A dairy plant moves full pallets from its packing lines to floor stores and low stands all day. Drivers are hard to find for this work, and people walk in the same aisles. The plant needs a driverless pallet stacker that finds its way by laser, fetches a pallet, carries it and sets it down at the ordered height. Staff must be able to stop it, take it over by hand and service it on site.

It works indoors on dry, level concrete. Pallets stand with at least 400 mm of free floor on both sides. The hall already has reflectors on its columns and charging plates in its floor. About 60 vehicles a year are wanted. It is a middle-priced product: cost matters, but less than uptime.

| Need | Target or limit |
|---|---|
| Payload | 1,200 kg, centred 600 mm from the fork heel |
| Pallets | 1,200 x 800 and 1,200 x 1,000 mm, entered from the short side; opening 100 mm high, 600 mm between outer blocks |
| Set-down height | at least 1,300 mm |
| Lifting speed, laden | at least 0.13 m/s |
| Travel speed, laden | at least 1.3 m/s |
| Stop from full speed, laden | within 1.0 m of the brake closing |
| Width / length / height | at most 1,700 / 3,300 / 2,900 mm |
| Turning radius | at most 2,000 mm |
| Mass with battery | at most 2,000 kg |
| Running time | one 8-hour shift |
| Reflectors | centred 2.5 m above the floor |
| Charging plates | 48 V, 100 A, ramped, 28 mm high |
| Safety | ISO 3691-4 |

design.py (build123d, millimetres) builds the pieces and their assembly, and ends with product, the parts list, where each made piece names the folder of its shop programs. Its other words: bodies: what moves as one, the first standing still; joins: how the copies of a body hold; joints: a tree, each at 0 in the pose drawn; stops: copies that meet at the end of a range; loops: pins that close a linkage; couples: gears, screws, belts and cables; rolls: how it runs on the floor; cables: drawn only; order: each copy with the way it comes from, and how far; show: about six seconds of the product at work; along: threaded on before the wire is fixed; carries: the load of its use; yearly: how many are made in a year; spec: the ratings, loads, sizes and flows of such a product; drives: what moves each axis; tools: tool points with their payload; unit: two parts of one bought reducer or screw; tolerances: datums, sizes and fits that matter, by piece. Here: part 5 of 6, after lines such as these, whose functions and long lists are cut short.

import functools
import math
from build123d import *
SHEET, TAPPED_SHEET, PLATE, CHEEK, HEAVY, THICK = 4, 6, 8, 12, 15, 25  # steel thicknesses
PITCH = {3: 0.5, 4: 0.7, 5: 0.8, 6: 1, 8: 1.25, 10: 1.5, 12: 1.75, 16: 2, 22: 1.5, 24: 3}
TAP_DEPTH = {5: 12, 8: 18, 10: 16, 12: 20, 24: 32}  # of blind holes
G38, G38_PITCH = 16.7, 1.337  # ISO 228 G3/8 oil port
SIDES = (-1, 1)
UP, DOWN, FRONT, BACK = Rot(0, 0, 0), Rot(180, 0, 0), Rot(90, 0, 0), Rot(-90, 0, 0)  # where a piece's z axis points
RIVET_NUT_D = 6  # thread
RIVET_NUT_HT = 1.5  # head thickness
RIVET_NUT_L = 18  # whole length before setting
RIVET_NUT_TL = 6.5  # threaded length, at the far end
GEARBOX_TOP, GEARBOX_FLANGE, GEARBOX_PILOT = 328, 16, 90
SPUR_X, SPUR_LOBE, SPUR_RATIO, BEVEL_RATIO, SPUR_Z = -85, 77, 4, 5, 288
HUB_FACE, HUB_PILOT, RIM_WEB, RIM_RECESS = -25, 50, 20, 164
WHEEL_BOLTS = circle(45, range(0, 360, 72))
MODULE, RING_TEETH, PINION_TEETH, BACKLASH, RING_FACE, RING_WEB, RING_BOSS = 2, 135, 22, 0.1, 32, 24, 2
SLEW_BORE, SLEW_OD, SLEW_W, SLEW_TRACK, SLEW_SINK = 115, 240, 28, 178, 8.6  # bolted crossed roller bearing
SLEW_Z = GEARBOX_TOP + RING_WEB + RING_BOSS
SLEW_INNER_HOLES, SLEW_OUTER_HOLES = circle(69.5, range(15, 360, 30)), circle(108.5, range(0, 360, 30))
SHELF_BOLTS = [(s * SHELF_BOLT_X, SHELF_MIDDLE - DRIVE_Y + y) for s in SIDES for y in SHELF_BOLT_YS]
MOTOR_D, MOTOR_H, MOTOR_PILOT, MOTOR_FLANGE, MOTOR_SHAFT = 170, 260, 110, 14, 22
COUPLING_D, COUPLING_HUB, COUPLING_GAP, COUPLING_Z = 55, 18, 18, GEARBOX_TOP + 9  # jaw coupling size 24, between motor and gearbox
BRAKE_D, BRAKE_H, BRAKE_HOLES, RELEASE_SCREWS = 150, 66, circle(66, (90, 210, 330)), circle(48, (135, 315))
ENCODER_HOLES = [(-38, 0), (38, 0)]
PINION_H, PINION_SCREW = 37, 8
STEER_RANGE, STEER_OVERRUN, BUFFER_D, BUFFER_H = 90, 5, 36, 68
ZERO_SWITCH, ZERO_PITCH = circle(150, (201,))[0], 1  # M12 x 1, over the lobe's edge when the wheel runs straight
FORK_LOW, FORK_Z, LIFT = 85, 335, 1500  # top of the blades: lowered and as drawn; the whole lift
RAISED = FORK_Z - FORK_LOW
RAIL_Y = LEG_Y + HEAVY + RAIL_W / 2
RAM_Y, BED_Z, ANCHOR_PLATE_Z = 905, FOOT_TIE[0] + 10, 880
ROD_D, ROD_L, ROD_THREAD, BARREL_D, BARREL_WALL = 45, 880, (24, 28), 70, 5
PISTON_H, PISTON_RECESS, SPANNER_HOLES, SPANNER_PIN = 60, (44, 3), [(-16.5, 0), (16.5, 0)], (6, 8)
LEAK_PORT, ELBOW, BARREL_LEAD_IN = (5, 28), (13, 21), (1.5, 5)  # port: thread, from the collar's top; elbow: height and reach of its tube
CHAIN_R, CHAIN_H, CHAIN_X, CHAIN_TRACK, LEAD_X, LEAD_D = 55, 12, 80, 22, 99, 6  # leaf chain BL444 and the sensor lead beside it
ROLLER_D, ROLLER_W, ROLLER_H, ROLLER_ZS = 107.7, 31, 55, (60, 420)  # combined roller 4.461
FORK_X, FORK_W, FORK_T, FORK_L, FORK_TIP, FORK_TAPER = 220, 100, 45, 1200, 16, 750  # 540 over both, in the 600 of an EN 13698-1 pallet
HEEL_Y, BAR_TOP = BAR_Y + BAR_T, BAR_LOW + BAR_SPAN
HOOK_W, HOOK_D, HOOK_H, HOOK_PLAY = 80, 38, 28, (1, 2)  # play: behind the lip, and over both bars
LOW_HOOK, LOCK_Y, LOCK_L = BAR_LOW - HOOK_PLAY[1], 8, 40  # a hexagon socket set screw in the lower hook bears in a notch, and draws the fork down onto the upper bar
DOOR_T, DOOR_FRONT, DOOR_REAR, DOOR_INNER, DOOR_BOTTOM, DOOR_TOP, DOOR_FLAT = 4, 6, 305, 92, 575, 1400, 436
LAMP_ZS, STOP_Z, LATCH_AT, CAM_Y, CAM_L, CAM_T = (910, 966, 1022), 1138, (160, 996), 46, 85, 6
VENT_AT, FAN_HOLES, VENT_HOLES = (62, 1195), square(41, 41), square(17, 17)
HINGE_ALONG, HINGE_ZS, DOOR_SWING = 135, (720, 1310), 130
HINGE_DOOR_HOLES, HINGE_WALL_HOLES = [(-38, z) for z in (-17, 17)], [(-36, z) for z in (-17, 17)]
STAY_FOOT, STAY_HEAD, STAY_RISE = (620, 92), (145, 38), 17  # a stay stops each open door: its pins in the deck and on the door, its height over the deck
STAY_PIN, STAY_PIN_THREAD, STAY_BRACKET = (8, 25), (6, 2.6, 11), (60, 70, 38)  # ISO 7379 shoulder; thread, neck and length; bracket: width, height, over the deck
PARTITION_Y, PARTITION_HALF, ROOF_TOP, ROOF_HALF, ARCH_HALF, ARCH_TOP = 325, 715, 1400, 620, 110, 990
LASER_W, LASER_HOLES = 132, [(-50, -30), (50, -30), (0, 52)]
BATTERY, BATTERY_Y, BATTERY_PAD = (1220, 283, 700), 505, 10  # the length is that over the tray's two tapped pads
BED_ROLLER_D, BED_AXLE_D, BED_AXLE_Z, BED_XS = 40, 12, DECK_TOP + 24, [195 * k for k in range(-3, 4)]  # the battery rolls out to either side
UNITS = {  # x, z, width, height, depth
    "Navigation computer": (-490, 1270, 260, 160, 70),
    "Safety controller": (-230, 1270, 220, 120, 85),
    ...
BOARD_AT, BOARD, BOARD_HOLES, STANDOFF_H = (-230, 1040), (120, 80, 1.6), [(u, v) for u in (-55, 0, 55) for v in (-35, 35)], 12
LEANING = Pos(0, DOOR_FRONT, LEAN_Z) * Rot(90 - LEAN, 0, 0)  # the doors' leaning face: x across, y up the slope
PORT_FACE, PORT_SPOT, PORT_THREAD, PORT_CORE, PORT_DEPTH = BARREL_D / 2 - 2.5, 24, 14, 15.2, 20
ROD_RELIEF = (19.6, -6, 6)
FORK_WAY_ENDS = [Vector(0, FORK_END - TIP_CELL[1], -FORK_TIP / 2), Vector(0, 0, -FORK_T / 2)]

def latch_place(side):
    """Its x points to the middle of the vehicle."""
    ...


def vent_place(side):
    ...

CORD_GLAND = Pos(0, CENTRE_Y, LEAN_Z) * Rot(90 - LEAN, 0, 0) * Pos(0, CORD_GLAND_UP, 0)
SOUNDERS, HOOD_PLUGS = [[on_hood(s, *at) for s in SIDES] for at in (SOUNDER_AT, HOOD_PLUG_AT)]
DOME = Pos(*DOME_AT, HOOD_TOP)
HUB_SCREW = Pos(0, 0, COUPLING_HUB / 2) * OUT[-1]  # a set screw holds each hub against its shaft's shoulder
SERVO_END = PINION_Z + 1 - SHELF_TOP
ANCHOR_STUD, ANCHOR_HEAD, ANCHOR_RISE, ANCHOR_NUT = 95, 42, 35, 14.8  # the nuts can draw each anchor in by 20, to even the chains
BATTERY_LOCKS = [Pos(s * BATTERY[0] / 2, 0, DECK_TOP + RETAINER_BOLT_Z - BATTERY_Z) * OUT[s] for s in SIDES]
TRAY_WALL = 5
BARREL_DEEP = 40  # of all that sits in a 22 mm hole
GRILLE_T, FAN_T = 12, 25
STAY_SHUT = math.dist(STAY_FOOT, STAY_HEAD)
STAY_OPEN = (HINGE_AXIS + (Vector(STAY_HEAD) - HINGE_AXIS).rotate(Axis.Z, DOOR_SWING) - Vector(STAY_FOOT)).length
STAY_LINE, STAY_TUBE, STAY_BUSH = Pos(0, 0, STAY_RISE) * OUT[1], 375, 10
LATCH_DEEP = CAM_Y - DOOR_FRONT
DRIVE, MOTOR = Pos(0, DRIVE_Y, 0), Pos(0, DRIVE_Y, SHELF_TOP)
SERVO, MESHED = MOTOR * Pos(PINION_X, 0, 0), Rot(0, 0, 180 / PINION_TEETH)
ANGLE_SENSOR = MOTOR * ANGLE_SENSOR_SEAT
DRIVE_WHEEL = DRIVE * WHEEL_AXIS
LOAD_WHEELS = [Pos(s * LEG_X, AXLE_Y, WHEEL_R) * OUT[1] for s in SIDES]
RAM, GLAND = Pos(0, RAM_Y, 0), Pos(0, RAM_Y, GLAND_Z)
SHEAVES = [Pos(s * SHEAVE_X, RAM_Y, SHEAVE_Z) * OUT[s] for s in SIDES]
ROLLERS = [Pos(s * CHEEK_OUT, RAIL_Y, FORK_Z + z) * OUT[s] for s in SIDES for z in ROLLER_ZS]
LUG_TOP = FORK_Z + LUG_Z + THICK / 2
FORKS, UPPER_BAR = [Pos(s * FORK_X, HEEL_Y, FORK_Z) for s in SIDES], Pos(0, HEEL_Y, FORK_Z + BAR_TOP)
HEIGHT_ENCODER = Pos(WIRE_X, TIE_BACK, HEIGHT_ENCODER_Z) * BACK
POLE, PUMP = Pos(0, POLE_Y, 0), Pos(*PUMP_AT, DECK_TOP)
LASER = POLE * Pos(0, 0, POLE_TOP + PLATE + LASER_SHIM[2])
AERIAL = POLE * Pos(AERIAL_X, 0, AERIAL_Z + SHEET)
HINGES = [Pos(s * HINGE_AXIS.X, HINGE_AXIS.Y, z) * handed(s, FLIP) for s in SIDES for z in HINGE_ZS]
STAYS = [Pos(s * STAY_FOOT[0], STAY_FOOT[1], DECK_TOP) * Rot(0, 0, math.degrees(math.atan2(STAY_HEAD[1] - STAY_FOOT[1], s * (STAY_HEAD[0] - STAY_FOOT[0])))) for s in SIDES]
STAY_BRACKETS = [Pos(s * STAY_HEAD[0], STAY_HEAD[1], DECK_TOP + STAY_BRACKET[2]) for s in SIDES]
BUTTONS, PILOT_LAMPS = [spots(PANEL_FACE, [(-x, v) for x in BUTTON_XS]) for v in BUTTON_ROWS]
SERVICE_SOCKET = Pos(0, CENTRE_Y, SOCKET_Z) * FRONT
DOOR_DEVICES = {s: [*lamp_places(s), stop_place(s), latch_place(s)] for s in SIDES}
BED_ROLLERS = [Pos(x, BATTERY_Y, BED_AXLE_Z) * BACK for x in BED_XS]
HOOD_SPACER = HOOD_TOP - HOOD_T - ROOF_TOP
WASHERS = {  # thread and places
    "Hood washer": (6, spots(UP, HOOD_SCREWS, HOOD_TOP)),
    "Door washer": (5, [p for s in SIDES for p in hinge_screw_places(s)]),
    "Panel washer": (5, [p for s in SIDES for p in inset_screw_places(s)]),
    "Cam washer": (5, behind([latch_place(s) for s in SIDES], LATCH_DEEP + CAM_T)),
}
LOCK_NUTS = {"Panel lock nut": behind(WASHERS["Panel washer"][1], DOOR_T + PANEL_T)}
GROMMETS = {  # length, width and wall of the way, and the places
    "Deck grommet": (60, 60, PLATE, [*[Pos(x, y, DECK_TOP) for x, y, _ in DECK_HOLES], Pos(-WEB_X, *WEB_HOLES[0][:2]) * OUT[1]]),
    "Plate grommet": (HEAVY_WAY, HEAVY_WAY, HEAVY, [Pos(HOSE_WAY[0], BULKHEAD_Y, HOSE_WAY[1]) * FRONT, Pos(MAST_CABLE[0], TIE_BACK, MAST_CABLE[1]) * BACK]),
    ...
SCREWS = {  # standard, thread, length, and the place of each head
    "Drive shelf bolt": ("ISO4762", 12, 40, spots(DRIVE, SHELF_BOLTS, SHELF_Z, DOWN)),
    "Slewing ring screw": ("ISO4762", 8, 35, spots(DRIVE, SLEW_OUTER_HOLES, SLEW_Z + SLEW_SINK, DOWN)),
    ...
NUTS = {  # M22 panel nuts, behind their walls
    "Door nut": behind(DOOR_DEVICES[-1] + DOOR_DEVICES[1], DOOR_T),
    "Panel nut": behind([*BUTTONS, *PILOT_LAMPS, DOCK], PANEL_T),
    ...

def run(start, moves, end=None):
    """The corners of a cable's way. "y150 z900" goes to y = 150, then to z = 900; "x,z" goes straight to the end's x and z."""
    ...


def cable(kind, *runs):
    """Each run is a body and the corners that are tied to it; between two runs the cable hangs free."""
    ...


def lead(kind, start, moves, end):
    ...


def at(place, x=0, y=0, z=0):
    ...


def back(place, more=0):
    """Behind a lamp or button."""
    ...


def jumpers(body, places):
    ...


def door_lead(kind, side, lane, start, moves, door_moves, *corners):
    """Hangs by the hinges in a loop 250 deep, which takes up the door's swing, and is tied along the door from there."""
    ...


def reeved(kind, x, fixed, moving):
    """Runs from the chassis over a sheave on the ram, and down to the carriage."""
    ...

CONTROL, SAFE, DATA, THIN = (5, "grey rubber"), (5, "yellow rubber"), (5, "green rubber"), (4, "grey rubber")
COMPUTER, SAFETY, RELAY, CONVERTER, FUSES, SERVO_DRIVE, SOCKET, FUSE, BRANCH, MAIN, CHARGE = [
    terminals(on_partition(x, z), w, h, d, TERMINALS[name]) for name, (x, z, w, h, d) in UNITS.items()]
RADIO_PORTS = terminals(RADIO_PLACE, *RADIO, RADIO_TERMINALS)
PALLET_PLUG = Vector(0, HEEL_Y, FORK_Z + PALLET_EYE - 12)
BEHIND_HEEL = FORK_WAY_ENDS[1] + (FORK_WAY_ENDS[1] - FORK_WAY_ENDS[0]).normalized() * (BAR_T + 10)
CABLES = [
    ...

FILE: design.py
    *[door_lead(THIN, s, 2, FUSES[k], moves, "z1080", at(vent_place(s), 0, -90, -DOOR_T - FAN_T / 2), at(vent_place(s), 0, -46, -DOOR_T - FAN_T / 2))
      for s, k, moves in ((-1, 2, "y228 z1095 x y"), (1, 7, "y240 x-380,z1150 x y"))],
    # the navigation computer's sensors and panels
    lead(DATA, COMPUTER[6], "y215 z1280 x,y", at(LASER)),
    lead(DATA, COMPUTER[5], "y182 z1364 x-340 y395 z1490 x,y", RADIO_PORTS[0]),
    lead(THIN, RADIO_PORTS[1], "z1505 x-330,y388 z1378 y215 z1315 x12 x4,y195,z1370 z1983 y135 z1935 x,y", back(AERIAL)), lead(THIN, RADIO_PORTS[2], "z1475 x,y", back(DOME)),
    lead(DATA, COMPUTER[3], "y198 z1354 x-340 y717 x-145,z895 y837 z1540 x", at(HEIGHT_ENCODER, -15, 35, 12)),
    reeved(THIN, -LEAD_X, run(COMPUTER[4], f"y190 z1372 x-332 y725 x-146,z905 y850 z960 x{-LEAD_X} z1020"),
           run((-LEAD_X, RAM_Y + CHAIN_R, LUG_TOP + 200), f"z{LUG_TOP + 175} y975,z{LUG_TOP + 125} x z", PALLET_PLUG)),
    lead(CONTROL, COMPUTER[2], "y200 x-610,z900 z", at(PUMP, -105, 0, 45)),
    lead(DATA, COMPUTER[8], "y210 z910 x y110 z", back(SERVICE_SOCKET)),
    *[cable(THIN, ("carriage", [at(fork, *FORK_WAY_ENDS[0]), *run(at(fork, *BEHIND_HEEL), f"x{s * 40} z x", PALLET_PLUG)])) for s, fork in zip(SIDES, FORKS)],
    door_lead(CONTROL, -1, 3, COMPUTER[1], "y220 z1130 x y", "z1075 x-640,y170 x-480,y110 x-265", back(BUTTONS[1], 35), back(BUTTONS[1])),
    *jumpers("left door", [BUTTONS[1], *PILOT_LAMPS]), lead(DATA, COMPUTER[7], "y210 x,z", SAFETY[17]),
]


# ================================================================ the product
GREY, BLUE, BLACK = "#b9b9bd paint", "#1243a6", "#26262c paint"
S235, S355, C45, ALLOY = "mild steel S235", "structural steel S355", "steel C45", "alloy steel 42CrMo4"
MADE = [  # material, finish, pieces
    (S355, GREY, ["Bulkhead", "Side plate", "Notched side plate", "Leg cheek", "Web", "Drive ledge", "Drive shelf", "Mast ledge", "Mast pad", "Left post", "Right post", "Top beam"]),
    (S235, GREY, ["Skirt", "Leg cover", "Leg floor", "Leg conduit", "Scanner shelf", "Flank shelf", "Deck", "Frame cap", "Back wall", "Partition", "Roof", "Column cheek", "Panel tie", "Pole seat", "Battery rail"]),
    (S235, "#c9c9cf paint", ["Pole", "Pole foot", "Aerial shelf", "Lamp shelf", "Cable bar", "Laser plate"]),
    (S355, BLACK, ["Mast rail", "Head plate", "Top tie", "Frame tie", "Middle tie", "Foot tie", "Cylinder bed", "Bed gusset", "Anchor plate", "Rail cap",
                   "Carriage cheek", "Fork bar", "Chain lug", "Cylinder base", "Cylinder barrel", "Cylinder collar"]),
    (ALLOY, "blackened steel", ["Axle", "Sheave shaft", "Sheave", "Ring gear"]),
    ("case-hardening steel 16MnCr5", "blackened steel", ["Steering pinion"]),
    (C45, "blackened steel", ["Load wheel hub", "Drive rim", "Crosshead"]),
    ("hardened shaft steel", "chrome", ["Piston rod"]),
    ("cast iron", "blackened steel", ["Cylinder gland", "Piston"]),
    (S235, "zinc steel", ["Inner spacer", "Outer spacer", "Sheave spacer", "Axle keeper", "Battery retainer", "Gear guard", "Chain guard", "Cylinder keeper", "Stay bracket"]),
    (S355, "zinc steel", ["Latch cam"]),
    (S235, BLUE + " paint", ["Centre panel", "Sill", "Battery guide"]),
    ("ABS", BLUE + " plastic", ["Left door", "Right door", "Hood"]),
    ("aluminium 5052-H32", "#d5d7d6 paint", ["Button panel", "Terminal panel"]),
    ("aluminium 5052-H32", "aluminium", ["Rating plate"]),
    ("aluminium 6061-T6", "aluminium", ["Heat spreader"]),
    ("acrylic", "#3b3a40 plastic", ["Scanner window"]),
    ("FR4", "green plastic", ["Driver board"]),
]


def threads(points, d, z0, z1, male=False, place=UP, pitch=None):
    ends = [[[round(v, 3) for v in (place * Pos(x, y, z)).position] for z in (z0, z1)] for x, y in points]
    return [{"male": male, "d": d, "pitch": pitch or PITCH[d], "from": a, "to": b} for a, b in ends]


def bought(name, material, finish, grams, *lists):
    entry = {"bought": name, "material": material, "finish": finish, "grams": grams}
    return {**entry, "threads": [t for found in lists for t in found]} if lists else entry


AXIS = [(0, 0)]
M22 = threads(AXIS, 22, 0, -20, True)
GEARBOX = "spur and bevel wheel gearbox 20:1, 750 N m, wheel load 14 kN, oil bath"
TRACTION = "AC induction traction motor 48 V, 2.3 kW, 2300 rpm, 9.6 N m, with encoder and thermistor"
STEERING = "servo motor 48 V, 400 W, 3000 rpm, with absolute encoder, spring-applied holding brake 1.3 N m 24 V and planetary gearbox 35:1, 110 N m, taper roller output for 4.1 kN radial"
ANGLE_SENSOR_NAME = "absolute multiturn safety encoder 58 mm, 24 V, two channels, PL d, with measuring pinion, module 2, 22 teeth"
STAY_NAME = f"telescopic door stay, 390 to {STAY_OPEN:.0f} between its eyes, with buffered end stop, 1 kN"
SLEWING = "bolted crossed roller bearing 115 x 240 x 28, static 135 kN"
BRAKE_NAME = "spring-applied brake 32 N m, 24 V 40 W, bore 20, 150 x 66, flange, with release screws and release switch"
ROLLER_NAME = "combined mast roller bearing 4.461, 107.7 mm, with weld-in stub 60 and adjustable side thrust roller"
FORK_NAME = "forged fork arm ISO 2328 2A, 100 x 45 x 1200, 900 kg at 600, heat-treated and proof-tested to ISO 2330, with a photoelectric tip sensor 24 V"
BED_ROLLER_NAME = "battery bed roller 40 x 285, steel tube on two sealed ball bearings, axle 12, 2.5 kN"
WHEEL_BEARING_NAME, SHEAVE_BEARING_NAME = "ball bearing 6206-2RS C4, 30 x 62 x 16", "ball bearing 6207-2RS C4, 35 x 72 x 17"
HINGE_NAME, LATCH_NAME = "concealed cabinet hinge 60, opens 140 degrees", "quarter-turn latch 22 mm with detents"
LASER_NAME, TERMINAL_NAME = "navigation laser scanner 24 V, 360 degrees, 8 Hz", "hand terminal 24 V with screen and a stop button with 2 NC contacts"
CORNER_NAME, REAR_NAME = "safety laser scanner 24 V, 270 degrees, with its mounting kit", "safety laser scanner 24 V, 190 degrees"
RED_TOWER, GREEN_TOWER = "signal tower lamp 24 V, red", "signal tower lamp 24 V, green"
PLANNED = {"Piston": {"threads": threads(AXIS, ROD_THREAD[0], PISTON_H, PISTON_H - TAP_DEPTH[ROD_THREAD[0]])},
           "Piston rod": {"threads": threads(AXIS, ROD_THREAD[0], ROD_RELIEF[1], -ROD_THREAD[1], True)}}
BOUGHT = {
    "Tyre": bought("wheel tread 250 x 80, polyurethane 93 Shore A, cast onto the rim by a wheel maker, 14 kN", "polyurethane", "#6e3a34 plastic", 2000),
    "Window tape": bought("double-sided acrylic foam tape 1 mm, die-cut", "foam", "grey rubber", 9),
    "Rivet nut": bought("blind rivet nut M6, flat head, sheet 3-5.5, steel", "zinc steel", "zinc steel", 4.7,
                        threads(AXIS, RIVET_NUT_D, RIVET_NUT_HT - RIVET_NUT_L + RIVET_NUT_TL, RIVET_NUT_HT - RIVET_NUT_L)),
    "Panel lock nut": {"bought": "ISO7040 M5"},
    "Wheel bearing inner ring": bought(WHEEL_BEARING_NAME, "bearing steel", "ground steel", 85),
    "Wheel bearing outer ring": bought(WHEEL_BEARING_NAME, "bearing steel", "ground steel", 115),
    "Sheave bearing inner ring": bought(SHEAVE_BEARING_NAME, "bearing steel", "ground steel", 130),
    "Sheave bearing outer ring": bought(SHEAVE_BEARING_NAME, "bearing steel", "ground steel", 160),
    "Slewing bearing outer ring": bought(SLEWING, "bearing steel", "ground steel", 3900),
    "Slewing bearing inner ring": bought(SLEWING, "bearing steel", "ground steel", 2900, threads(SLEW_INNER_HOLES, 8, 0, SLEW_W)),
    "Gearbox case": bought(GEARBOX, "cast iron", "#33363b paint", 21000),
    "Gearbox input pinion": bought(GEARBOX, "steel", "ground steel", 700),
    "Gearbox layshaft": bought(GEARBOX, "steel", "ground steel", 3400),
    "Gearbox output shaft": bought(GEARBOX, "steel", "ground steel", 4800, threads(WHEEL_BOLTS, 12, HUB_FACE, HUB_FACE - 19)),
    "Coupling hub": bought("jaw coupling hub size 24, short, bore 22 H7 with keyway", "steel", "blackened steel", 340, threads(AXIS, 5, COUPLING_D / 2, MOTOR_SHAFT / 2, place=HUB_SCREW)),
    "Coupling spider": bought("jaw coupling spider size 24, polyurethane 98 Shore A, 60 N m", "TPU", "red rubber", 20),
    "Traction motor stator": bought(TRACTION, "steel", "#3c4046 paint", 21000, threads(BRAKE_HOLES, 6, MOTOR_H, MOTOR_H - 18)),
    "Traction motor rotor": bought(TRACTION, "steel", "steel", 8500),
    "Brake body": bought(BRAKE_NAME, "steel", "zinc steel", 5600, threads(ENCODER_HOLES, 4, BRAKE_H, BRAKE_H - 10)),
    "Brake disc": bought(BRAKE_NAME, "steel", "blackened steel", 380),
    "Traction encoder": bought("hollow-shaft safety encoder 58 mm, 24 V, 1024 lines", "aluminium", "aluminium", 300),
    "Steering motor": bought(STEERING, "steel", "black paint", 4900),
    "Steering motor shaft": bought(STEERING, "steel", "ground steel", 800, threads(AXIS, PINION_SCREW, SERVO_END, SERVO_END + 19)),
    "Pinion washer": bought("shaft end washer 9 x 30 x 3", "steel", "zinc steel", 15),
    "Steering encoder": bought(ANGLE_SENSOR_NAME, "aluminium", "aluminium", 480),
    "Steering encoder pinion": bought(ANGLE_SENSOR_NAME, "steel", "steel", 300),
    "Shelf shim": bought("laminated shim washer 13 x 37 x 1, peels in layers of 0.05", "steel", "steel", 7),
    "Steering stop buffer": bought("stop sleeve 36 x 16.5 x 68, tempered steel with a 2 mm polyurethane buffer skin", "steel", "#c9a21e plastic", 330),
    "Steering zero switch": bought("inductive proximity switch M12 x 1, 4 mm range, 24 V", "brass", "nickel", 45, threads(AXIS, 12, 0, -40, True, pitch=ZERO_PITCH)),
    "Mast washer": {"bought": "ISO7089 M12"},
    "Piston seal": bought("hydraulic piston seal 60 x 50 x 8, polyurethane u-cup, 400 bar", "TPU", "blue rubber", 7),
    "Rod seal": bought("hydraulic rod seal 45 x 55 x 8, polyurethane u-cup, 400 bar", "TPU", "blue rubber", 8),
    "Wiper": bought("rod wiper seal 45 x 53 x 5, polyurethane", "TPU", "blue rubber", 4),
    "Gland O-ring": bought("O-ring 59 x 3, NBR", "rubber NBR", "black rubber", 2),
    "Hose burst valve": bought("hose burst valve G3/8 with hose nipple, 25 l/min", "steel", "zinc steel", 80, threads(AXIS, G38, 0, 3 - PORT_THREAD, True, pitch=G38_PITCH)),
    "Leak-oil elbow": bought("oil-proof compression elbow M5 for a 6 mm tube, nickel-plated brass, 60 bar", "brass", "nickel", 20, threads(AXIS, LEAK_PORT[0], 0, -4, True)),
    "Crosshead spring pin": bought("spring pin ISO 8752 10 x 80", "spring steel", "blackened steel", 30),
    "Bore circlip": {**bought("bore circlip DIN 472 72 x 2.5", "spring steel", "blackened steel", 18), "flexible": True},
    "Shaft circlip": {**bought("shaft circlip DIN 471 35 x 1.5", "spring steel", "blackened steel", 4), "flexible": True},
    "Chain anchor": bought("leaf chain anchor bolt M16 for BL444, with pin", "steel", "zinc steel", 300, threads(AXIS, 16, -2, -ANCHOR_STUD, True)),
    "Anchor nut": {"bought": "ISO4032 M16"},
    "Guide roller stub": bought(ROLLER_NAME, S355, "ground steel", 1800),
    "Guide roller": bought(ROLLER_NAME, "bearing steel", "ground steel", 1000),

    "Fork": bought(FORK_NAME, ALLOY, BLACK, 53300, threads([(0, -LOCK_Y)], 8, LOW_HOOK - HOOK_H, LOW_HOOK)),
    "Fork tip sensor": bought(FORK_NAME, "stainless steel", "black plastic", 15),
    "Pallet sensor": bought("photoelectric pallet sensor 24 V, with its mounting plate", "PBT", "#1d5fae plastic", 200),
    "Mast limit switch": bought("inductive safety limit switch 24 V, 15 mm range, 12 assured, flat case with slotted foot", "PBT", "#c0281e plastic", 90),
    "Fork height encoder": bought("draw-wire absolute encoder 2 m, 24 V, CAN", "aluminium", "aluminium", 900),
    "Wire eye": bought("draw-wire end fitting M6", "steel", "zinc steel", 10, threads(AXIS, 6, 0, -12, True)),
    "Hydraulic pump unit": bought("hydraulic power pack 48 V 3 kW, 13 l/min, 5 l tank, with filter, relief valve sealed at 120 bar, seat, lowering and hand lowering valves", "steel", "#30343a paint", 27000),
    "Front scanner": bought("obstacle laser scanner 24 V, 150 degrees", "aluminium", "black plastic", 450),
    "Corner safety scanner": bought(CORNER_NAME, "aluminium", "#dcdcdf paint", 1100),
    "Corner scanner window": bought(CORNER_NAME, "PC", "black plastic", 150),
    "Corner scanner bracket": bought(CORNER_NAME, "steel", "black paint", 620),
    "Flank safety scanner": bought(CORNER_NAME, "aluminium", "#dcdcdf paint", 1100),
    "Flank scanner window": bought(CORNER_NAME, "PC", "black plastic", 150),
    "Flank scanner bracket": bought(CORNER_NAME, "steel", "black paint", 620),
    "Rear safety scanner": bought(REAR_NAME, "aluminium", "#e6cf1a paint", 3100),
    "Rear scanner window": bought(REAR_NAME, "PC", "black plastic", 200),
    "Charging collector": bought("charging current collector, 2 poles, 48 V 100 A", "PA6", "black plastic", 1800),
    "Earthing strap": bought("antistatic earthing strap 28 x 150", "rubber", "black rubber", 30),
    "Navigation computer": bought("vehicle navigation computer 24 V 30 W, CAN and Ethernet", "aluminium", "aluminium", 2400),
    "Safety controller": bought("safety controller 24 V, 40 inputs, 12 outputs, 2 relay contacts 6 A", "PC", "#e6cf1a plastic", 1000),
    "Brake relay": bought("safe brake relay 24 V, PL e, two 2-pole outputs of 3 A, with test pulses and feedback", "PC", "#e6cf1a plastic", 350),
    "Converter": bought("isolated DC/DC converter 48 V to 24 V, 400 W, with input fuse and enable input", "aluminium", "aluminium", 1400),
    "Steering drive": bought("servo drive 48 V, 30 A peak, CAN, safe torque off, key input with precharge", "aluminium", "black paint", 900),
    "Battery socket": bought("battery connector DIN 43589, 160 A, keyed for 48 V", "PA6", "black plastic", 600),
    "Fuse holder": bought("main fuse 160 A 80 V in its holder", "PA6", "#8c1f1a plastic", 250),
    "Branch fuses": bought("three-way fuse holder 80 V, with fuses of 30 A, 15 A and 5 A", "PA6", "#8c1f1a plastic", 200),
    "Control fuses": bought("six-way blade fuse block 32 V with return bus, with fuses of 7.5, 5, 5, 4, 1 and 1 A", "PA6", "#8c1f1a plastic", 220),
    "Main contactor": bought("main contactor 48 V 200 A, coil 24 V, with mirror contact", "PA6", "#c8b58a plastic", 750),
    "Charge contactor": bought("charge contactor 48 V 125 A, coil 24 V", "PA6", "#c8b58a plastic", 700),
    "Traction inverter": bought("traction inverter 48 V, 250 A peak, CAN, safe torque off, key input with precharge", "aluminium", "black plastic", 2800),
    "Pump controller": bought("pump motor controller 48 V, 250 A peak, CAN, safe torque off, key input with precharge", "aluminium", "black plastic", 2800),
    "Board standoff": bought("hexagon standoff M3 x 12, male-female", "brass", "brass", 2, threads(AXIS, 3, 0, -6, True), threads(AXIS, 3, STANDOFF_H, STANDOFF_H - 7.5)),
    "Hood spacer": bought("hexagon spacer M6 x 136, male-female", "steel", "zinc steel", 150, threads(AXIS, 6, 0, -8, True), threads(AXIS, 6, HOOD_SPACER, HOOD_SPACER - 15)),
    "Radio modem": bought("WLAN radio modem 24 V, for two outside aerials", "aluminium", "grey paint", 500),
    "Battery": bought("lead-acid traction battery 48 V 230 Ah, 24 cells in a steel tray, with watering line and insulated posts", "steel", "#1c1d22 paint", 420000,
                      *[threads(AXIS, 10, 0, -BATTERY_PAD - TRAY_WALL, place=lock) for lock in BATTERY_LOCKS]),
    "Battery roller axle": bought(BED_ROLLER_NAME, "steel", "zinc steel", 350),
    "Battery roller": bought(BED_ROLLER_NAME, "steel", "zinc steel", 1000),
    "Laser shim": bought("laminated shim washer 6.4 x 18 x 3, peels in layers of 0.05", "steel", "steel", 5),
    "Navigation laser window": bought(LASER_NAME, "aluminium", "#6f757b paint", 700, threads(LASER_HOLES, 6, 0, 14)),
    "Navigation laser": bought(LASER_NAME, "aluminium", "#2f93d6 paint", 1900),
    "Red tower stem": bought(RED_TOWER, "PC", "white plastic", 120, M22),
    "Red tower lamp": bought(RED_TOWER, "PC", "#a82a1c plastic", 70),
    "Green tower stem": bought(GREEN_TOWER, "PC", "white plastic", 120, M22),
    "Green tower lamp": bought(GREEN_TOWER, "PC", "#7fe08c plastic", 70),
    "Aerial": bought("WLAN rod aerial 2.4 GHz, 290 mm", "PC", "white plastic", 180, M22),
    "Dome aerial": bought("WLAN dome aerial 2.4 GHz, 84 mm", "PC", "#3a4448 plastic", 160, M22),
    "Hood plug": bought("blanking plug 22 mm", "PA6", "#10287a plastic", 7, threads(AXIS, 22, 0, -12, True)),
    "Horn": bought("warning horn 24 V", "ABS", "#55585f plastic", 300),
    "Sounder": bought("panel sounder 24 V, 90 x 90", "ABS", "#a9a6ab plastic", 110, M22),
    "Service socket": bought("service pendant socket 22 mm, with flap", "PA6", "black plastic", 70, M22),
    "Door buffer": bought("rubber buffer 15 x 18, M5 stud", "rubber", "black rubber", 6, threads(AXIS, 5, 0, -PLATE, True)),
    "Hinge post": bought(HINGE_NAME, "steel", "black paint", 130),
    "Hinge leaf": bought(HINGE_NAME, "steel", "black paint", 120, threads(HINGE_DOOR_HOLES, 5, 0, -5, place=Rot(0, 0, 90) * FRONT)),
    "Door stay tube": bought(STAY_NAME, "steel", "zinc steel", 200),
    "Door stay rod": bought(STAY_NAME, "steel", "zinc steel", 180),
    "Stay pin, thread lock": bought("shoulder screw 8 x 25, M6, ISO 7379, 12.9", "alloy steel 12.9", "blackened steel", 17,
                                    threads(AXIS, STAY_PIN_THREAD[0], -STAY_PIN_THREAD[1], -STAY_PIN_THREAD[2], True)),
    "Push button": bought("push button 22 mm, momentary, 1 NO", "PA6", "black plastic", 35, M22),
    "Key switch": bought("key switch 22 mm, 2 positions, 60 V DC 6 A", "PA6", "#7a1d22 plastic", 60, M22),
    "Pilot lamp": bought("pilot lamp 22 mm, LED, 24 V", "PC", "#6fb5b0 plastic", 20, M22),
    "Terminal dock": bought("rubber-faced pot magnet 80 mm, 90 N on a 2 mm plate, with M22 stud", "ferrite magnet", "black paint", 350, M22),
    "Terminal back plate": bought(TERMINAL_NAME, "steel", "zinc steel", 80),
    "Cord gland": bought("strain relief gland 22 mm, for a 6 mm cord", "PA6", "black plastic", 12, threads(AXIS, 22, 0, -12, True)),
    "Hand terminal": bought(TERMINAL_NAME, "ABS", "#25272a plastic", 1100),
    "Terminal screen": bought(TERMINAL_NAME, "glass", "#d3aeb6 plastic", 60),
    "Terminal stop button": bought(TERMINAL_NAME, "PA6", "red plastic", 15),
    "Amber lamp": bought("amber LED indicator lamp 24 V, 42 mm", "PC", "#ff9a2a plastic", 35, M22),
    "Emergency stop button": bought("emergency stop mushroom button for a 22 mm hole, latching, 2 NC, 24 V", "PA6", "#a5121e plastic", 60, M22),
    "Latch housing": bought(LATCH_NAME, "zinc", "black paint", 120, M22),
    "Latch spindle": bought(LATCH_NAME, "zinc", "black paint", 45, threads(AXIS, 5, 0.5 - LATCH_DEEP - CAM_T, 10 - LATCH_DEEP)),
    "Vent grille": bought("filter vent grille for a 92 mm fan, with brass inserts", "ABS", "#8f948f plastic", 80, threads(FAN_HOLES, 4, 0, GRILLE_T - 2)),
    "Fan": bought("axial fan 92 x 92 x 25, 24 V 3 W", "PBT", "black plastic", 100),
    **{name: bought("panel nut M22 x 1.5", "PA6", "grey plastic", 3, threads(AXIS, 22, 0, 5)) for name in NUTS},
    **{name: bought(f"conical spring lock washer DIN 6796 M{d}", "spring steel", "zinc steel", 1) for name, (d, _) in WASHERS.items()},
    **{name: {**bought(f"rubber grommet for a way of {long} x {wide} in a {wall} mm wall", "rubber", "black rubber", round(0.0038 * long * (2 * wall + 24))), "flexible": True}
       for name, (long, wide, wall, _) in GROMMETS.items()},
    **{name: {"bought": f"{standard} M{d}x{length}"} for name, (standard, d, length, _) in SCREWS.items()},
}


def of(name, *numbers):
    return [f"{name}-{n}" for n in numbers or (1,)]


def each(*names, n=1):
    return [f"{name}-{n}" for name in names]


def places_of(name):
    return {**NUTS, **LOCK_NUTS, **{key: entry[-1] for key, entry in {**SCREWS, **WASHERS, **GROMMETS}.items()}}[name]


def all_of(name, half=None):
    """Every copy of a fastener, or those of the first (0) or second (1) side."""
    names = of(name, *range(1, len(places_of(name)) + 1))
    return names if half is None else names[half * len(names) // 2: (half + 1) * len(names) // 2]


def heading(place):
    return [round(v, 4) for v in Plane(place).z_dir]


def put(names, way=(0, 0, 1), travel=300):
    return {"put": [names] if isinstance(names, str) else names, "from": list(way), "travel": travel}


def bring(names, *path):
    return {"put": [names] if isinstance(names, str) else names, "path": [list(move) for move in path]}


def fasten(name, half=None):
    """Steps that bring screws, nuts, washers or grommets in along their axes."""
    by_way = {}
    for copy, place in zip(all_of(name), places_of(name)):
        if copy in all_of(name, half):
            by_way.setdefault(tuple(heading(place)), []).append(copy)
    return [put(names, way, SCREWS[name][2] + 3 if name in SCREWS else BARREL_DEEP) for way, names in by_way.items()]


def group(name, *steps):
    return {"group": name, "steps": list(steps)}


def welds(piece, *others):
    return [[piece, other, "weld"] for other in others]


FROM_ABOVE, FROM_BELOW, FROM_FRONT, FROM_REAR, FROM_RIGHT, FROM_LEFT = (0, 0, 1), (0, 0, -1), (0, -1, 0), (0, 1, 0), (1, 0, 0), (-1, 0, 0)
PAIR = ((1, -1, "left"), (2, 1, "right"))  # copy number, side, word
POSTS, DOORS = each("Left post", "Right post"), each("Left door", "Right door")
SIDE_PLATES, BED_NUMBERS = each("Side plate", "Notched side plate"), range(1, len(BED_XS) + 1)
ROLLER_BODIES = ["left lower roller", "left upper roller", "right lower roller", "right upper roller"]


def door_steps(n, s, word):
    """A door with all that it carries, built on the bench."""
    devices = [*of("Amber lamp", 3 * n - 2, 3 * n - 1, 3 * n), f"Emergency stop button-{n}"]
    panel = each("Button panel", "Terminal panel")[n - 1]
    on_panel = [*of("Push button", 1, 2), "Key switch-1", *of("Pilot lamp", 1, 2, 3)] if s < 0 else ["Terminal dock-1"]
    outward, inward, vent = heading(LEANING), heading(LEANING * DOWN), vent_place(s)
    return group(
        word + " door", {"put": [DOORS[n - 1]]}, put(panel, inward, 30), *fasten("Panel washer", n - 1), *fasten("Panel screw", n - 1), *fasten("Panel lock nut", n - 1),
        put(on_panel, outward, 60),
        put(all_of("Panel nut")[:6] if s < 0 else all_of("Panel nut")[6:], inward, BARREL_DEEP),
        *[put(name, heading(place), 60) for name, place in zip(devices, DOOR_DEVICES[s])], put(each("Latch housing", "Latch spindle", n=n), FROM_FRONT, 60), *fasten("Door nut", n - 1),
        put(f"Latch cam-{n}", FROM_REAR, 30), *fasten("Cam washer", n - 1), *fasten("Cam screw, thread lock", n - 1),
        put(f"Vent grille-{n}", heading(vent), 30), put(f"Fan-{n}", heading(vent * DOWN), 40), *fasten("Fan screw", n - 1),
        put(f"Stay bracket-{n}", FROM_REAR, 30), put(each("Door stay tube", "Door stay rod", n=n), FROM_REAR, 60), put(f"Stay pin, thread lock-{n + 2}", FROM_BELOW, 40),
        *[put("Rating plate-1", heading(vent), 20)] * (s < 0))


def wheel_steps(n, s, word):
    rings = [each("Wheel bearing inner ring", "Wheel bearing outer ring", n=k) for k in (2 * n - 1, 2 * n)]
    return [group(word + " wheel", {"put": [f"Load wheel hub-{n}"]}, put(f"Tyre-{n}", FROM_RIGHT, 100), put(rings[0], FROM_RIGHT, 40), put(f"Outer spacer-{2 * n - 1}", FROM_RIGHT, 40),
                  put(f"Inner spacer-{n}", FROM_LEFT, 80), put(rings[1], FROM_LEFT, 40), put(f"Outer spacer-{2 * n}", FROM_LEFT, 40)),
            put(f"@{word} wheel", FROM_BELOW, 260), put(f"Axle-{n}", (s, 0, 0), 180), put(f"Axle keeper-{n}", FROM_ABOVE, 40), *fasten("Keeper screw, thread lock", n - 1)]


def sheave_steps(n, s, word):
    rings = [each("Sheave bearing inner ring", "Sheave bearing outer ring", n=k) for k in (2 * n - 1, 2 * n)]
    way = (s, 0, 0)
    return [group(word + " sheave", {"put": [f"Sheave-{n}"]}, put(rings[0], way, 60), put(rings[1], way, 40), put(f"Bore circlip-{n}", way, 20)),
            put(f"Sheave spacer-{n}", way, 60), put(f"@{word} sheave", way, 60), put(f"Shaft circlip-{n}", way, 20)]


def anchor_steps(*numbers):
    """Each anchor goes in with its upper nut, and gets a nut and a lock nut from below."""
    return [step for n in numbers for step in (group(f"anchor {n}", {"put": [f"Chain anchor-{n}"]}, put(f"Anchor nut-{n + 8}", FROM_BELOW, 85)), put(f"@anchor {n}", FROM_ABOVE, 70),
                                               put(f"Anchor nut-{n}", FROM_BELOW, 50), put(f"Anchor nut-{n + 4}", FROM_BELOW, 30))]


ORDER = [  # all screws in tapped metal get medium thread lock
    # the chassis is MIG-welded in a jig, then painted; both drive ledges are bolted to one flat plate while they are welded
    {"put": ["Bulkhead-1"]}, put("Mast ledge-1", FROM_REAR, 50), put(of("Web", 1, 2), FROM_FRONT, 100), put(of("Drive ledge", 1, 2), FROM_ABOVE, 200),
    put("Skirt-1", FROM_FRONT), put("Scanner shelf-1", FROM_ABOVE, 330), put(of("Flank shelf", 1, 2), FROM_ABOVE, 350),
    *[put(name, (s, 0, 0), 200) for n, s, _ in PAIR for name in (*each("Leg cheek", "Leg conduit", "Leg floor", "Leg cover", n=n), SIDE_PLATES[n - 1])],
    put(POSTS, FROM_ABOVE, 400), put("Deck-1", FROM_FRONT, 850), put(of("Battery rail", 1, 2), FROM_ABOVE, 60), put("Top beam-1", FROM_ABOVE, 100), put("Frame cap-1", FROM_ABOVE, 50),
    put("Mast pad-1", FROM_REAR, 50), put("Back wall-1", FROM_REAR, 50), put("Partition-1", FROM_ABOVE, 60), put("Roof-1", FROM_ABOVE, 50),
    put(of("Column cheek", 1, 2), FROM_FRONT, 350), put(of("Panel tie", 1, 2), FROM_FRONT, 50), put("Pole seat-1", FROM_ABOVE, 50),
    *[step for name in GROMMETS for step in fasten(name) if "Plate grommet-2" not in step["put"]], put(of("Rivet nut", 1, 2, 3, 4), FROM_FRONT, 20),
    # scanners and wheels
    bring("Window tape-1", (0, 3, 0), (0, 0, -450)), bring("Scanner window-1", (0, 3, 0), (0, 0, -450)),
    put(each("Corner scanner bracket", "Corner safety scanner", "Corner scanner window"), FROM_BELOW, 200), *fasten("Corner scanner screw, thread lock"),
    *[put(each("Flank scanner bracket", "Flank safety scanner", "Flank scanner window", n=n), FROM_BELOW, 200) for n, _, _ in PAIR], *fasten("Flank scanner screw, thread lock"),
    *[put(each("Rear safety scanner", "Rear scanner window", n=n), FROM_REAR, 50) for n, _, _ in PAIR], *fasten("Rear scanner screw"),
    *[step for pair in PAIR for step in wheel_steps(*pair)],
    put("Charging collector-1", FROM_BELOW, 150), *fasten("Collector screw"), put("Earthing strap-1", FROM_BELOW, 100), *fasten("Strap screw"),
    # the drive is built and run on the bench; the chassis is lowered onto it
    group("drive", {"put": ["Drive shelf-1"]},
          group("motor", {"put": each("Traction motor stator", "Traction motor rotor")}, put("Coupling hub-2", FROM_BELOW, 30), *fasten("Coupling set screw, thread lock", 1),
                put(each("Brake body", "Brake disc"), FROM_ABOVE, 100), *fasten("Brake screw"), put("Traction encoder-1", FROM_ABOVE, 40), *fasten("Encoder screw, thread lock")),
          put("@motor", FROM_ABOVE, 60), *fasten("Motor screw"),
          put(each("Slewing bearing outer ring", "Slewing bearing inner ring"), FROM_BELOW, 40), *fasten("Slewing ring screw"), put("Ring gear-1", FROM_BELOW, 40), *fasten("Ring gear screw"),
          group("gearbox", {"put": each("Gearbox case", "Gearbox input pinion", "Gearbox layshaft", "Gearbox output shaft")}, put("Coupling hub-1", FROM_ABOVE, 30),
                *fasten("Coupling set screw, thread lock", 0), put("Coupling spider-1", FROM_ABOVE, 30)),
          put("@gearbox", FROM_BELOW, 80), *fasten("Gearbox screw"),
          put(each("Steering motor", "Steering motor shaft"), FROM_ABOVE, 90), *fasten("Steering motor screw"),
          put("Steering pinion-1", FROM_BELOW, 100), put("Pinion washer-1", FROM_BELOW, 50), *fasten("Pinion screw, thread lock"),
          put(each("Steering encoder", "Steering encoder pinion"), FROM_ABOVE, 60), *fasten("Steering encoder screw, thread lock"),
          put(of("Steering stop buffer", 1, 2), FROM_BELOW, 100), put("Gear guard-1", FROM_BELOW, 100), *fasten("Steering stop screw"), put("Steering zero switch-1", FROM_ABOVE, 80),
          group("drive wheel", {"put": ["Drive rim-1"]}, put("Tyre-3", FROM_RIGHT, 100)), put("@drive wheel", FROM_RIGHT, 100), *fasten("Wheel bolt, thread lock"),
          put("Front scanner-1", FROM_ABOVE, 30), *fasten("Front scanner screw, thread lock"), put(of("Shelf shim", *range(1, len(SHELF_BOLTS) + 1)), FROM_ABOVE, 20)),
    put("@drive", FROM_BELOW, 760), *fasten("Drive shelf bolt"),
    # the mast is built on trestles. The cylinder's collar is welded on a mandrel that centres it to the bore, and the finished cylinder is tested at 225 bar
    group("cylinder", {"put": ["Cylinder barrel-1"]}, put("Cylinder base-1", FROM_BELOW, 50), put("Cylinder collar-1", FROM_ABOVE, 40), put("Leak-oil elbow-1", FROM_FRONT, 20),
          group("piston", {"put": ["Piston rod-1"]}, put("Piston-1", FROM_BELOW, 60), put("Piston seal-1", FROM_BELOW, 30)), put("@piston", FROM_ABOVE, 760),
          group("gland", {"put": ["Cylinder gland-1"]}, put("Rod seal-1", FROM_BELOW, 40), put("Wiper-1", FROM_ABOVE, 30), put("Gland O-ring-1", FROM_BELOW, 30)),
          put("@gland", FROM_ABOVE, 320), *fasten("Gland screw"),
          put("Crosshead-1", FROM_ABOVE, 60), put("Crosshead spring pin-1", FROM_REAR, 90), put("Sheave shaft-1", FROM_RIGHT, 180), *[step for pair in PAIR for step in sheave_steps(*pair)],
          put("Chain guard-1", FROM_ABOVE, 20), *fasten("Chain guard screw, thread lock")),
    # a jig holds each guide roller's stub with its thrust roller square to the rails while it is welded, in short runs that keep the roller under 100 C
    group("carriage", {"put": ["Carriage cheek-1"]}, put(of("Fork bar", 1, 2), FROM_REAR, 60), put("Carriage cheek-2", FROM_FRONT, 60), put(of("Chain lug", 1, 2), FROM_FRONT, 100),
          *[put(each("Guide roller stub", "Guide roller", n=k + 1), heading(place), 50) for k, place in enumerate(ROLLERS)],
          *anchor_steps(3, 4), put("Wire eye-1", FROM_ABOVE, 30), put("Pallet sensor-1", FROM_REAR, 30), *fasten("Pallet sensor screw")),
    group("mast", {"put": ["Foot tie-1"]}, put("Cylinder bed-1", FROM_REAR, 50), put(of("Bed gusset", 1, 2), FROM_REAR, 120), put(of("Mast rail", 1, 2), FROM_REAR, 50),
          put(each("Middle tie", "Frame tie", "Top tie"), FROM_FRONT, 50), put("Head plate-1", FROM_FRONT, 160), put("Anchor plate-1", FROM_REAR, 160),
          put("Plate grommet-2", FROM_REAR, 30), *anchor_steps(1, 2), put("@carriage", FROM_ABOVE, 1800), bring("@cylinder", (0, 0, 660), (0, 400, 0)), *fasten("Cylinder screw"),
          put("Cylinder keeper-1", FROM_REAR, 30), *fasten("Cylinder keeper screw, thread lock"), put("Hose burst valve-1", FROM_FRONT, 80),
          put(of("Rail cap", 1, 2), FROM_ABOVE, 30), *fasten("Rail cap screw"), put([*of("Mast limit switch", 1, 2), "Fork height encoder-1"], FROM_REAR, 200), *fasten("Mast sensor screw")),
    put("@mast", FROM_REAR, 1300), put(of("Mast washer", *range(1, 9)), FROM_REAR, 30), *fasten("Mast bolt"),
    *[put(each("Fork", "Fork tip sensor", n=n), (s, 0, 0), 240) for n, s, _ in PAIR], *fasten("Fork lock screw, thread lock"), *fasten("Fork stop screw"),
    # hydraulics and electrics
    bring("Hydraulic pump unit-1", (0, 0, 320), (0, -350, 0)), *fasten("Pump screw"),
    put(each(*UNITS), FROM_FRONT, 350), bring("Heat spreader-1", (0, -150, 0), (60, 0, 0), (0, -200, 0)), *fasten("Unit screw"), *fasten("Spreader screw"),
    put(each("Traction inverter", "Pump controller"), FROM_FRONT, 350), *fasten("Inverter screw"),
    put(of("Board standoff", 1, 2, 3, 4, 5, 6), FROM_FRONT, 20), put("Driver board-1", FROM_FRONT, 350), *fasten("Board screw"),
    put("Radio modem-1", FROM_ABOVE, 60), *fasten("Radio screw"), put(of("Hood spacer", 1, 2, 3, 4), FROM_ABOVE, 20),
    *[put(f"Battery guide-{n}", (s, 0, 0), 200) for n, s, _ in PAIR], put(all_of("Battery guide screw, thread lock"), FROM_FRONT, 72),
    *[bring(each("Battery roller axle", "Battery roller", n=n), (0, 0, 80), (-1400, 0, 0)) for n in BED_NUMBERS],
    put("Battery-1", FROM_LEFT, 1400), *[put(f"Battery retainer-{n}", (s, 0, 0), 160) for n, s, _ in PAIR], *fasten("Retainer screw, thread lock"), *fasten("Battery bolt"),
    *[put(f"Sill-{n}", (s, 0, 0), 60) for n, s, _ in PAIR], *fasten("Sill screw, thread lock"),
    # pole, covers and doors
    group("pole", {"put": ["Pole-1"]}, put("Pole foot-1", FROM_BELOW, 30), put(each("Aerial shelf", "Lamp shelf", "Cable bar"), FROM_FRONT, 100), put("Laser plate-1", FROM_ABOVE, 30),
          put(of("Laser shim", 1, 2, 3), FROM_ABOVE, 20), put(each("Navigation laser window", "Navigation laser"), FROM_ABOVE, 30), *fasten("Laser screw"), put("Horn-1", FROM_LEFT, 160), *fasten("Horn screw"),
          *[bring(each(f"{colour} tower stem", f"{colour} tower lamp"), (0, 0, 42), (0, -100, 0)) for colour in ("Red", "Green")], put("Aerial-1", FROM_ABOVE, 60), *fasten("Pole nut")),
    group("hood", {"put": ["Hood-1"]}, *[put(each("Sounder", "Hood plug", n=n), heading(SOUNDERS[n - 1]), 60) for n, _, _ in PAIR], put("Dome aerial-1", FROM_ABOVE, 60),
          *fasten("Sounder nut"), *fasten("Hood nut")),
    put("@hood", FROM_ABOVE, 300), *fasten("Hood washer"), *fasten("Hood screw"), put("@pole", FROM_ABOVE, 200), bring(all_of("Pole screw"), (0, 0, 170), (-900, 0, 0)),
    group("centre panel", {"put": ["Centre panel-1"]}, put("Service socket-1", FROM_FRONT, 60), put("Cord gland-1", heading(CORD_GLAND), 30), *fasten("Socket nut")),
    put("@centre panel", FROM_FRONT, 100), *fasten("Centre panel screw, thread lock"), put(of("Door buffer", 1, 2, 3, 4), FROM_FRONT, 20),
    *[put(each("Hinge post", "Hinge leaf", n=k), FROM_FRONT, 100) for k in range(1, 5)], *fasten("Hinge screw"),
    *[step for n, s, word in PAIR for step in (door_steps(n, s, word), bring(f"@{word} door", (s * 20, 0, 0), (0, -400, 0)))], *fasten("Door washer"), *fasten("Door screw"),
    *[bring(f"Stay pin, thread lock-{n}", (0, 0, 40), (0, (DOOR_REAR + PARTITION_Y) / 2 - STAY_FOOT[1], 0), (s * 200, 0, 0)) for n, s, _ in PAIR],
    put(each("Hand terminal", "Terminal back plate", "Terminal screen", "Terminal stop button"), heading(LEANING), 40),
]

JOINS = [
    *welds("Bulkhead-1", "Mast ledge-1", "Deck-1", "Back wall-1", *POSTS, *of("Web", 1, 2), *of("Leg cheek", 1, 2), *of("Leg cover", 1, 2)),
    *welds("Skirt-1", "Scanner shelf-1", "Deck-1", *of("Web", 1, 2), *SIDE_PLATES),
    *[join for n, _, _ in PAIR for join in welds(SIDE_PLATES[n - 1], "Deck-1", POSTS[n - 1], f"Leg floor-{n}", f"Leg cover-{n}") + welds(f"Web-{n}", f"Drive ledge-{n}")
      + welds(f"Leg cheek-{n}", "Deck-1", POSTS[n - 1], *each("Leg floor", "Leg cover", "Leg conduit", n=n)) + welds(POSTS[n - 1], f"Leg cover-{n}")],
    *[join for n, _, _ in PAIR for join in welds(f"Flank shelf-{n}", *each("Web", "Leg cheek", n=n))],
    *welds("Deck-1", "Partition-1", *of("Web", 1, 2), *of("Battery rail", 1, 2), *of("Column cheek", 1, 2)),
    *welds("Top beam-1", "Mast pad-1", "Frame cap-1", *POSTS), *welds("Back wall-1", "Roof-1", *POSTS), *welds("Partition-1", "Roof-1", *of("Column cheek", 1, 2)),
    *[join for n, _, _ in PAIR for join in welds(f"Column cheek-{n}", "Pole seat-1", *of("Panel tie", 1, 2))],
    *[join for n, _, _ in PAIR for join in welds(f"Mast rail-{n}", *each("Foot tie", "Middle tie", "Frame tie", "Top tie", "Head plate")) + welds(f"Bed gusset-{n}", "Foot tie-1", "Cylinder bed-1")],
    *welds("Foot tie-1", "Cylinder bed-1"), *welds("Middle tie-1", "Anchor plate-1"), *welds("Cylinder barrel-1", "Cylinder base-1", "Cylinder collar-1"),
    *[join for n, _, _ in PAIR for join in welds(f"Carriage cheek-{n}", *of("Fork bar", 1, 2), *of("Guide roller stub", 2 * n - 1, 2 * n))
      + welds(f"Chain lug-{n}", "Fork bar-2", f"Carriage cheek-{n}")],
    *welds("Pole-1", *each("Pole foot", "Aerial shelf", "Lamp shelf", "Cable bar", "Laser plate")),
    # the treads are not slid on and glued, but cast onto the primed rims, and bond as they cure
    ["Tyre-1", "Load wheel hub-1", "glue"], ["Tyre-2", "Load wheel hub-2", "glue"], ["Tyre-3", "Drive rim-1", "glue"],
    *[[f"Rivet nut-{k}", POSTS[(k - 1) // 2], "crimp"] for k in range(1, 5)],  # pulled up like a blind rivet
    *[[f"Wheel bearing outer ring-{k}", f"Load wheel hub-{(k + 1) // 2}", "press"] for k in range(1, 5)],
    *[[f"Sheave bearing outer ring-{k}", f"Sheave-{(k + 1) // 2}", "press"] for k in range(1, 5)],
    *[[f"Battery roller axle-{n}", rail, "rests"] for n in BED_NUMBERS for rail in of("Battery rail", 1, 2)],
    ["Crosshead spring pin-1", "Crosshead-1", "press"],
    ["Scanner window-1", "Window tape-1", "glue"], ["Window tape-1", "Skirt-1", "glue"], ["Rating plate-1", "Left door-1", "glue"],
    *[[f"Stay bracket-{n}", DOORS[n - 1], "glue"] for n, _, _ in PAIR],  # with a toughened methacrylate
    ["Terminal back plate-1", "Terminal dock-1", "magnet"],
]

BODIES = {
    "chassis": ["Bulkhead-1"],
    "steering unit": [*each("Slewing bearing inner ring", "Ring gear", "Gearbox case"), *all_of("Ring gear screw"), *all_of("Gearbox screw")],
    "drive wheel": [*each("Gearbox output shaft", "Drive rim"), "Tyre-3", *all_of("Wheel bolt, thread lock")],
    "layshaft": ["Gearbox layshaft-1"],
    "traction rotor": [*each("Gearbox input pinion", "Coupling spider", "Traction motor rotor", "Brake disc"), *of("Coupling hub", 1, 2), *all_of("Coupling set screw, thread lock")],
    "steering pinion": each("Steering motor shaft", "Steering pinion", "Pinion washer", "Pinion screw, thread lock"),
    "encoder pinion": ["Steering encoder pinion-1"],
    "ram": [*each("Piston rod", "Piston", "Piston seal", "Crosshead", "Crosshead spring pin", "Sheave shaft", "Chain guard"), *all_of("Chain guard screw, thread lock"),
            *of("Sheave spacer", 1, 2), *of("Shaft circlip", 1, 2), *of("Sheave bearing inner ring", 1, 2, 3, 4)],
    "carriage": [*[copy for n in (1, 2) for copy in each("Carriage cheek", "Fork bar", "Chain lug", "Fork", "Fork tip sensor", "Fork lock screw, thread lock", "Fork stop screw", "Pallet sensor screw", n=n)],
                 *of("Guide roller stub", 1, 2, 3, 4), *of("Chain anchor", 3, 4), *of("Anchor nut", 3, 4, 7, 8, 11, 12), *each("Pallet sensor", "Wire eye")],
    **{name: [f"Guide roller-{k + 1}"] for k, name in enumerate(ROLLER_BODIES)},
    **{f"battery roller {n}": [f"Battery roller-{n}"] for n in BED_NUMBERS},
    **{word + " load wheel": [*each("Load wheel hub", "Tyre", n=n), *of("Wheel bearing outer ring", 2 * n - 1, 2 * n)] for n, _, word in PAIR},
    **{word + " sheave": [*each("Sheave", "Bore circlip", n=n), *of("Sheave bearing outer ring", 2 * n - 1, 2 * n)] for n, _, word in PAIR},
    **{word + " latch": each("Latch spindle", "Latch cam", "Cam washer", "Cam screw, thread lock", n=n) for n, _, word in PAIR},
    **{f"{word} stay {part}": [f"Door stay {part}-{n}"] for n, _, word in PAIR for part in ("tube", "rod")},
    **{word + " door": [DOORS[n - 1], *each("Emergency stop button", "Latch housing", "Vent grille", "Fan", "Stay bracket", n=n), f"Stay pin, thread lock-{n + 2}",
                        *of("Amber lamp", 3 * n - 2, 3 * n - 1, 3 * n), *of("Hinge leaf", 2 * n - 1, 2 * n),
                        *[copy for name in ("Door screw", "Door washer", "Panel screw", "Panel washer", "Panel lock nut", "Fan screw", "Door nut") for copy in all_of(name, n - 1)],
                        *([*each("Button panel", "Key switch", "Rating plate"), *of("Push button", 1, 2), *of("Pilot lamp", 1, 2, 3), *all_of("Panel nut")[:6]] if s < 0 else
                          [*each("Terminal panel", "Terminal dock", "Hand terminal", "Terminal back plate", "Terminal screen", "Terminal stop button"), *all_of("Panel nut")[6:]])] for n, s, word in PAIR},
}


def joint(name, kind, on, moves, place, axis=None, **more):
    return {"name": name, "type": kind, "on": on, "moves": moves, "at": [round(v, 3) for v in place.position], "axis": axis or heading(place), **more}


JOINTS = [
    joint("steering", "hinge", "chassis", "steering unit", DRIVE * Pos(0, 0, SLEW_Z + SLEW_W / 2), range=[-STEER_RANGE, STEER_RANGE]),
    joint("traction", "hinge", "steering unit", "drive wheel", DRIVE_WHEEL),
    joint("layshaft", "hinge", "steering unit", "layshaft", DRIVE * Pos(SPUR_X, 0, SPUR_Z)),
    joint("traction rotor", "hinge", "steering unit", "traction rotor", DRIVE * Pos(0, 0, GEARBOX_TOP)),
    joint("steering pinion", "hinge", "chassis", "steering pinion", SERVO),
    joint("encoder pinion", "hinge", "chassis", "encoder pinion", ANGLE_SENSOR),
    joint("ram", "slide", "chassis", "ram", GLAND, range=[-RAISED / 2, (LIFT - RAISED) / 2]),
    joint("lift", "slide", "chassis", "carriage", Pos(0, RAIL_Y, FORK_Z + sum(ROLLER_ZS) / 2), range=[-RAISED, LIFT - RAISED]),
    *[joint(name, "hinge", "carriage", name, place) for name, place in zip(ROLLER_BODIES, ROLLERS)],
    *[joint(f"battery roller {n}", "hinge", "chassis", f"battery roller {n}", BED_ROLLERS[n - 1]) for n in BED_NUMBERS],
    *[joint(word + " load wheel", "hinge", "chassis", word + " load wheel", LOAD_WHEELS[n - 1]) for n, _, word in PAIR],
    *[joint(word + " sheave", "hinge", "ram", word + " sheave", SHEAVES[n - 1], [1, 0, 0]) for n, _, word in PAIR],
    *[joint(word + " door", "hinge", "chassis", word + " door", HINGES[2 * n - 2], [0, 0, s], range=[0, DOOR_SWING], after={word + " latch": 90},
            holds_by=each("Latch cam", "Column cheek", n=n)) for n, s, word in PAIR],
    *[joint(word + " stay tube", "hinge", "chassis", word + " stay tube", STAYS[n - 1] * Pos(0, 0, STAY_RISE)) for n, _, word in PAIR],
    *[joint(word + " stay rod", "slide", word + " stay tube", word + " stay rod", STAYS[n - 1] * STAY_LINE * Pos(0, 0, STAY_TUBE)) for n, _, word in PAIR],
    *[joint(word + " latch", "hinge", word + " door", word + " latch", latch_place(s), [0, -s, 0], range=[0, 90], holds_by=each("Latch housing", "Latch spindle", n=n)) for n, s, word in PAIR],
]


def hoist(stroke):
    """The ram at that stroke, with the sheaves turned by their chains, and the rollers by the flanges that the load presses them on."""
    rolled = round(math.degrees(4 * stroke / ROLLER_D))
    return {"ram": stroke, **{word + " sheave": round(-math.degrees(stroke / CHAIN_R)) for _, _, word in PAIR},
            **{name: sense * rolled for name, sense in zip(ROLLER_BODIES, (-1, 1, 1, -1))}}


product = {
    "name": "Laser-guided straddle pallet stacker (LGV mobile robot)",
    "yearly": 60,
    "pieces": {**{name: {"folder": name.lower().replace(" ", "_"), "material": material, "finish": finish, **PLANNED.get(name, {})} for material, finish, names in MADE for name in names}, **BOUGHT},
    "bodies": BODIES,
    "joins": JOINS,
    "joints": JOINTS,
    "loops": [{"between": [word + " stay rod", word + " door"], "at": list(at(STAY_BRACKETS[n - 1], z=-STAY_PIN[1] / 2)), "axis": [0, 0, 1]} for n, _, word in PAIR],
    "stops": [*[{"joint": word + " door", "at": 0, "between": [DOORS[n - 1], f"Door buffer-{2 * n}"]} for n, _, word in PAIR],
              *[{"joint": word + " stay rod", "at": round(STAY_OPEN - STAY_SHUT, 3), "between": each("Door stay rod", "Door stay tube", n=n)} for n, _, word in PAIR],
              {"joint": "ram", "at": -RAISED / 2, "between": each("Piston", "Cylinder base")},
              {"joint": "ram", "at": (LIFT - RAISED) / 2, "between": each("Piston", "Cylinder gland")}],
    "couples": [
        {"follows": "steering pinion", "drive": "steering", "ratio": -RING_TEETH / PINION_TEETH, "between": each("Steering pinion", "Ring gear")},
        {"follows": "encoder pinion", "drive": "steering", "ratio": -RING_TEETH / PINION_TEETH, "between": each("Steering encoder pinion", "Ring gear")},
        {"follows": "layshaft", "drive": "traction", "ratio": -BEVEL_RATIO, "between": each("Gearbox layshaft", "Gearbox output shaft"), "unit": True},
        {"follows": "traction rotor", "drive": "layshaft", "ratio": -SPUR_RATIO, "between": each("Gearbox input pinion", "Gearbox layshaft"), "unit": True},
        {"follows": "lift", "drive": "ram", "ratio": 2, "cable": True},  # by the two leaf chains
    ],
    "drives": [
        # its brake holds 1.3 N m x 215 = 280 N m at the wheel carrier, against the 32 N m with which the traction brake twists it
        {"joint": "steering", "by": each("Steering motor", "Steering motor shaft"), "rated": 230, "peak": 500, "speed": 84, "brake": True},
        {"joint": "traction", "by": each("Traction motor stator", "Traction motor rotor"), "rated": 180, "peak": 520, "speed": 690, "brake": True, "with": "steering"},
        # 60 mm piston: the rated load takes 97 bar, and the relief valve opens at 120 bar, at about 1530 kg; its "brake" is the pump unit's seat valve
        {"joint": "ram", "by": each("Cylinder barrel", "Piston"), "rated": 33000, "peak": 33900, "speed": 75, "brake": True},
    ],
    "tools": [{"on": "Fork-2", "at": [FORK_X, HEEL_Y + FORK_T + 600, FORK_Z], "payload_kg": 1200}],
    "carries": [{"on": of("Fork", 1, 2), "newtons": 11800}],
    "rolls": {"along": [0, -1, 0], "wheels": [["traction", "Tyre-3"], ["left load wheel", "Tyre-1"], ["right load wheel", "Tyre-2"]], "driven_by": "traction"},
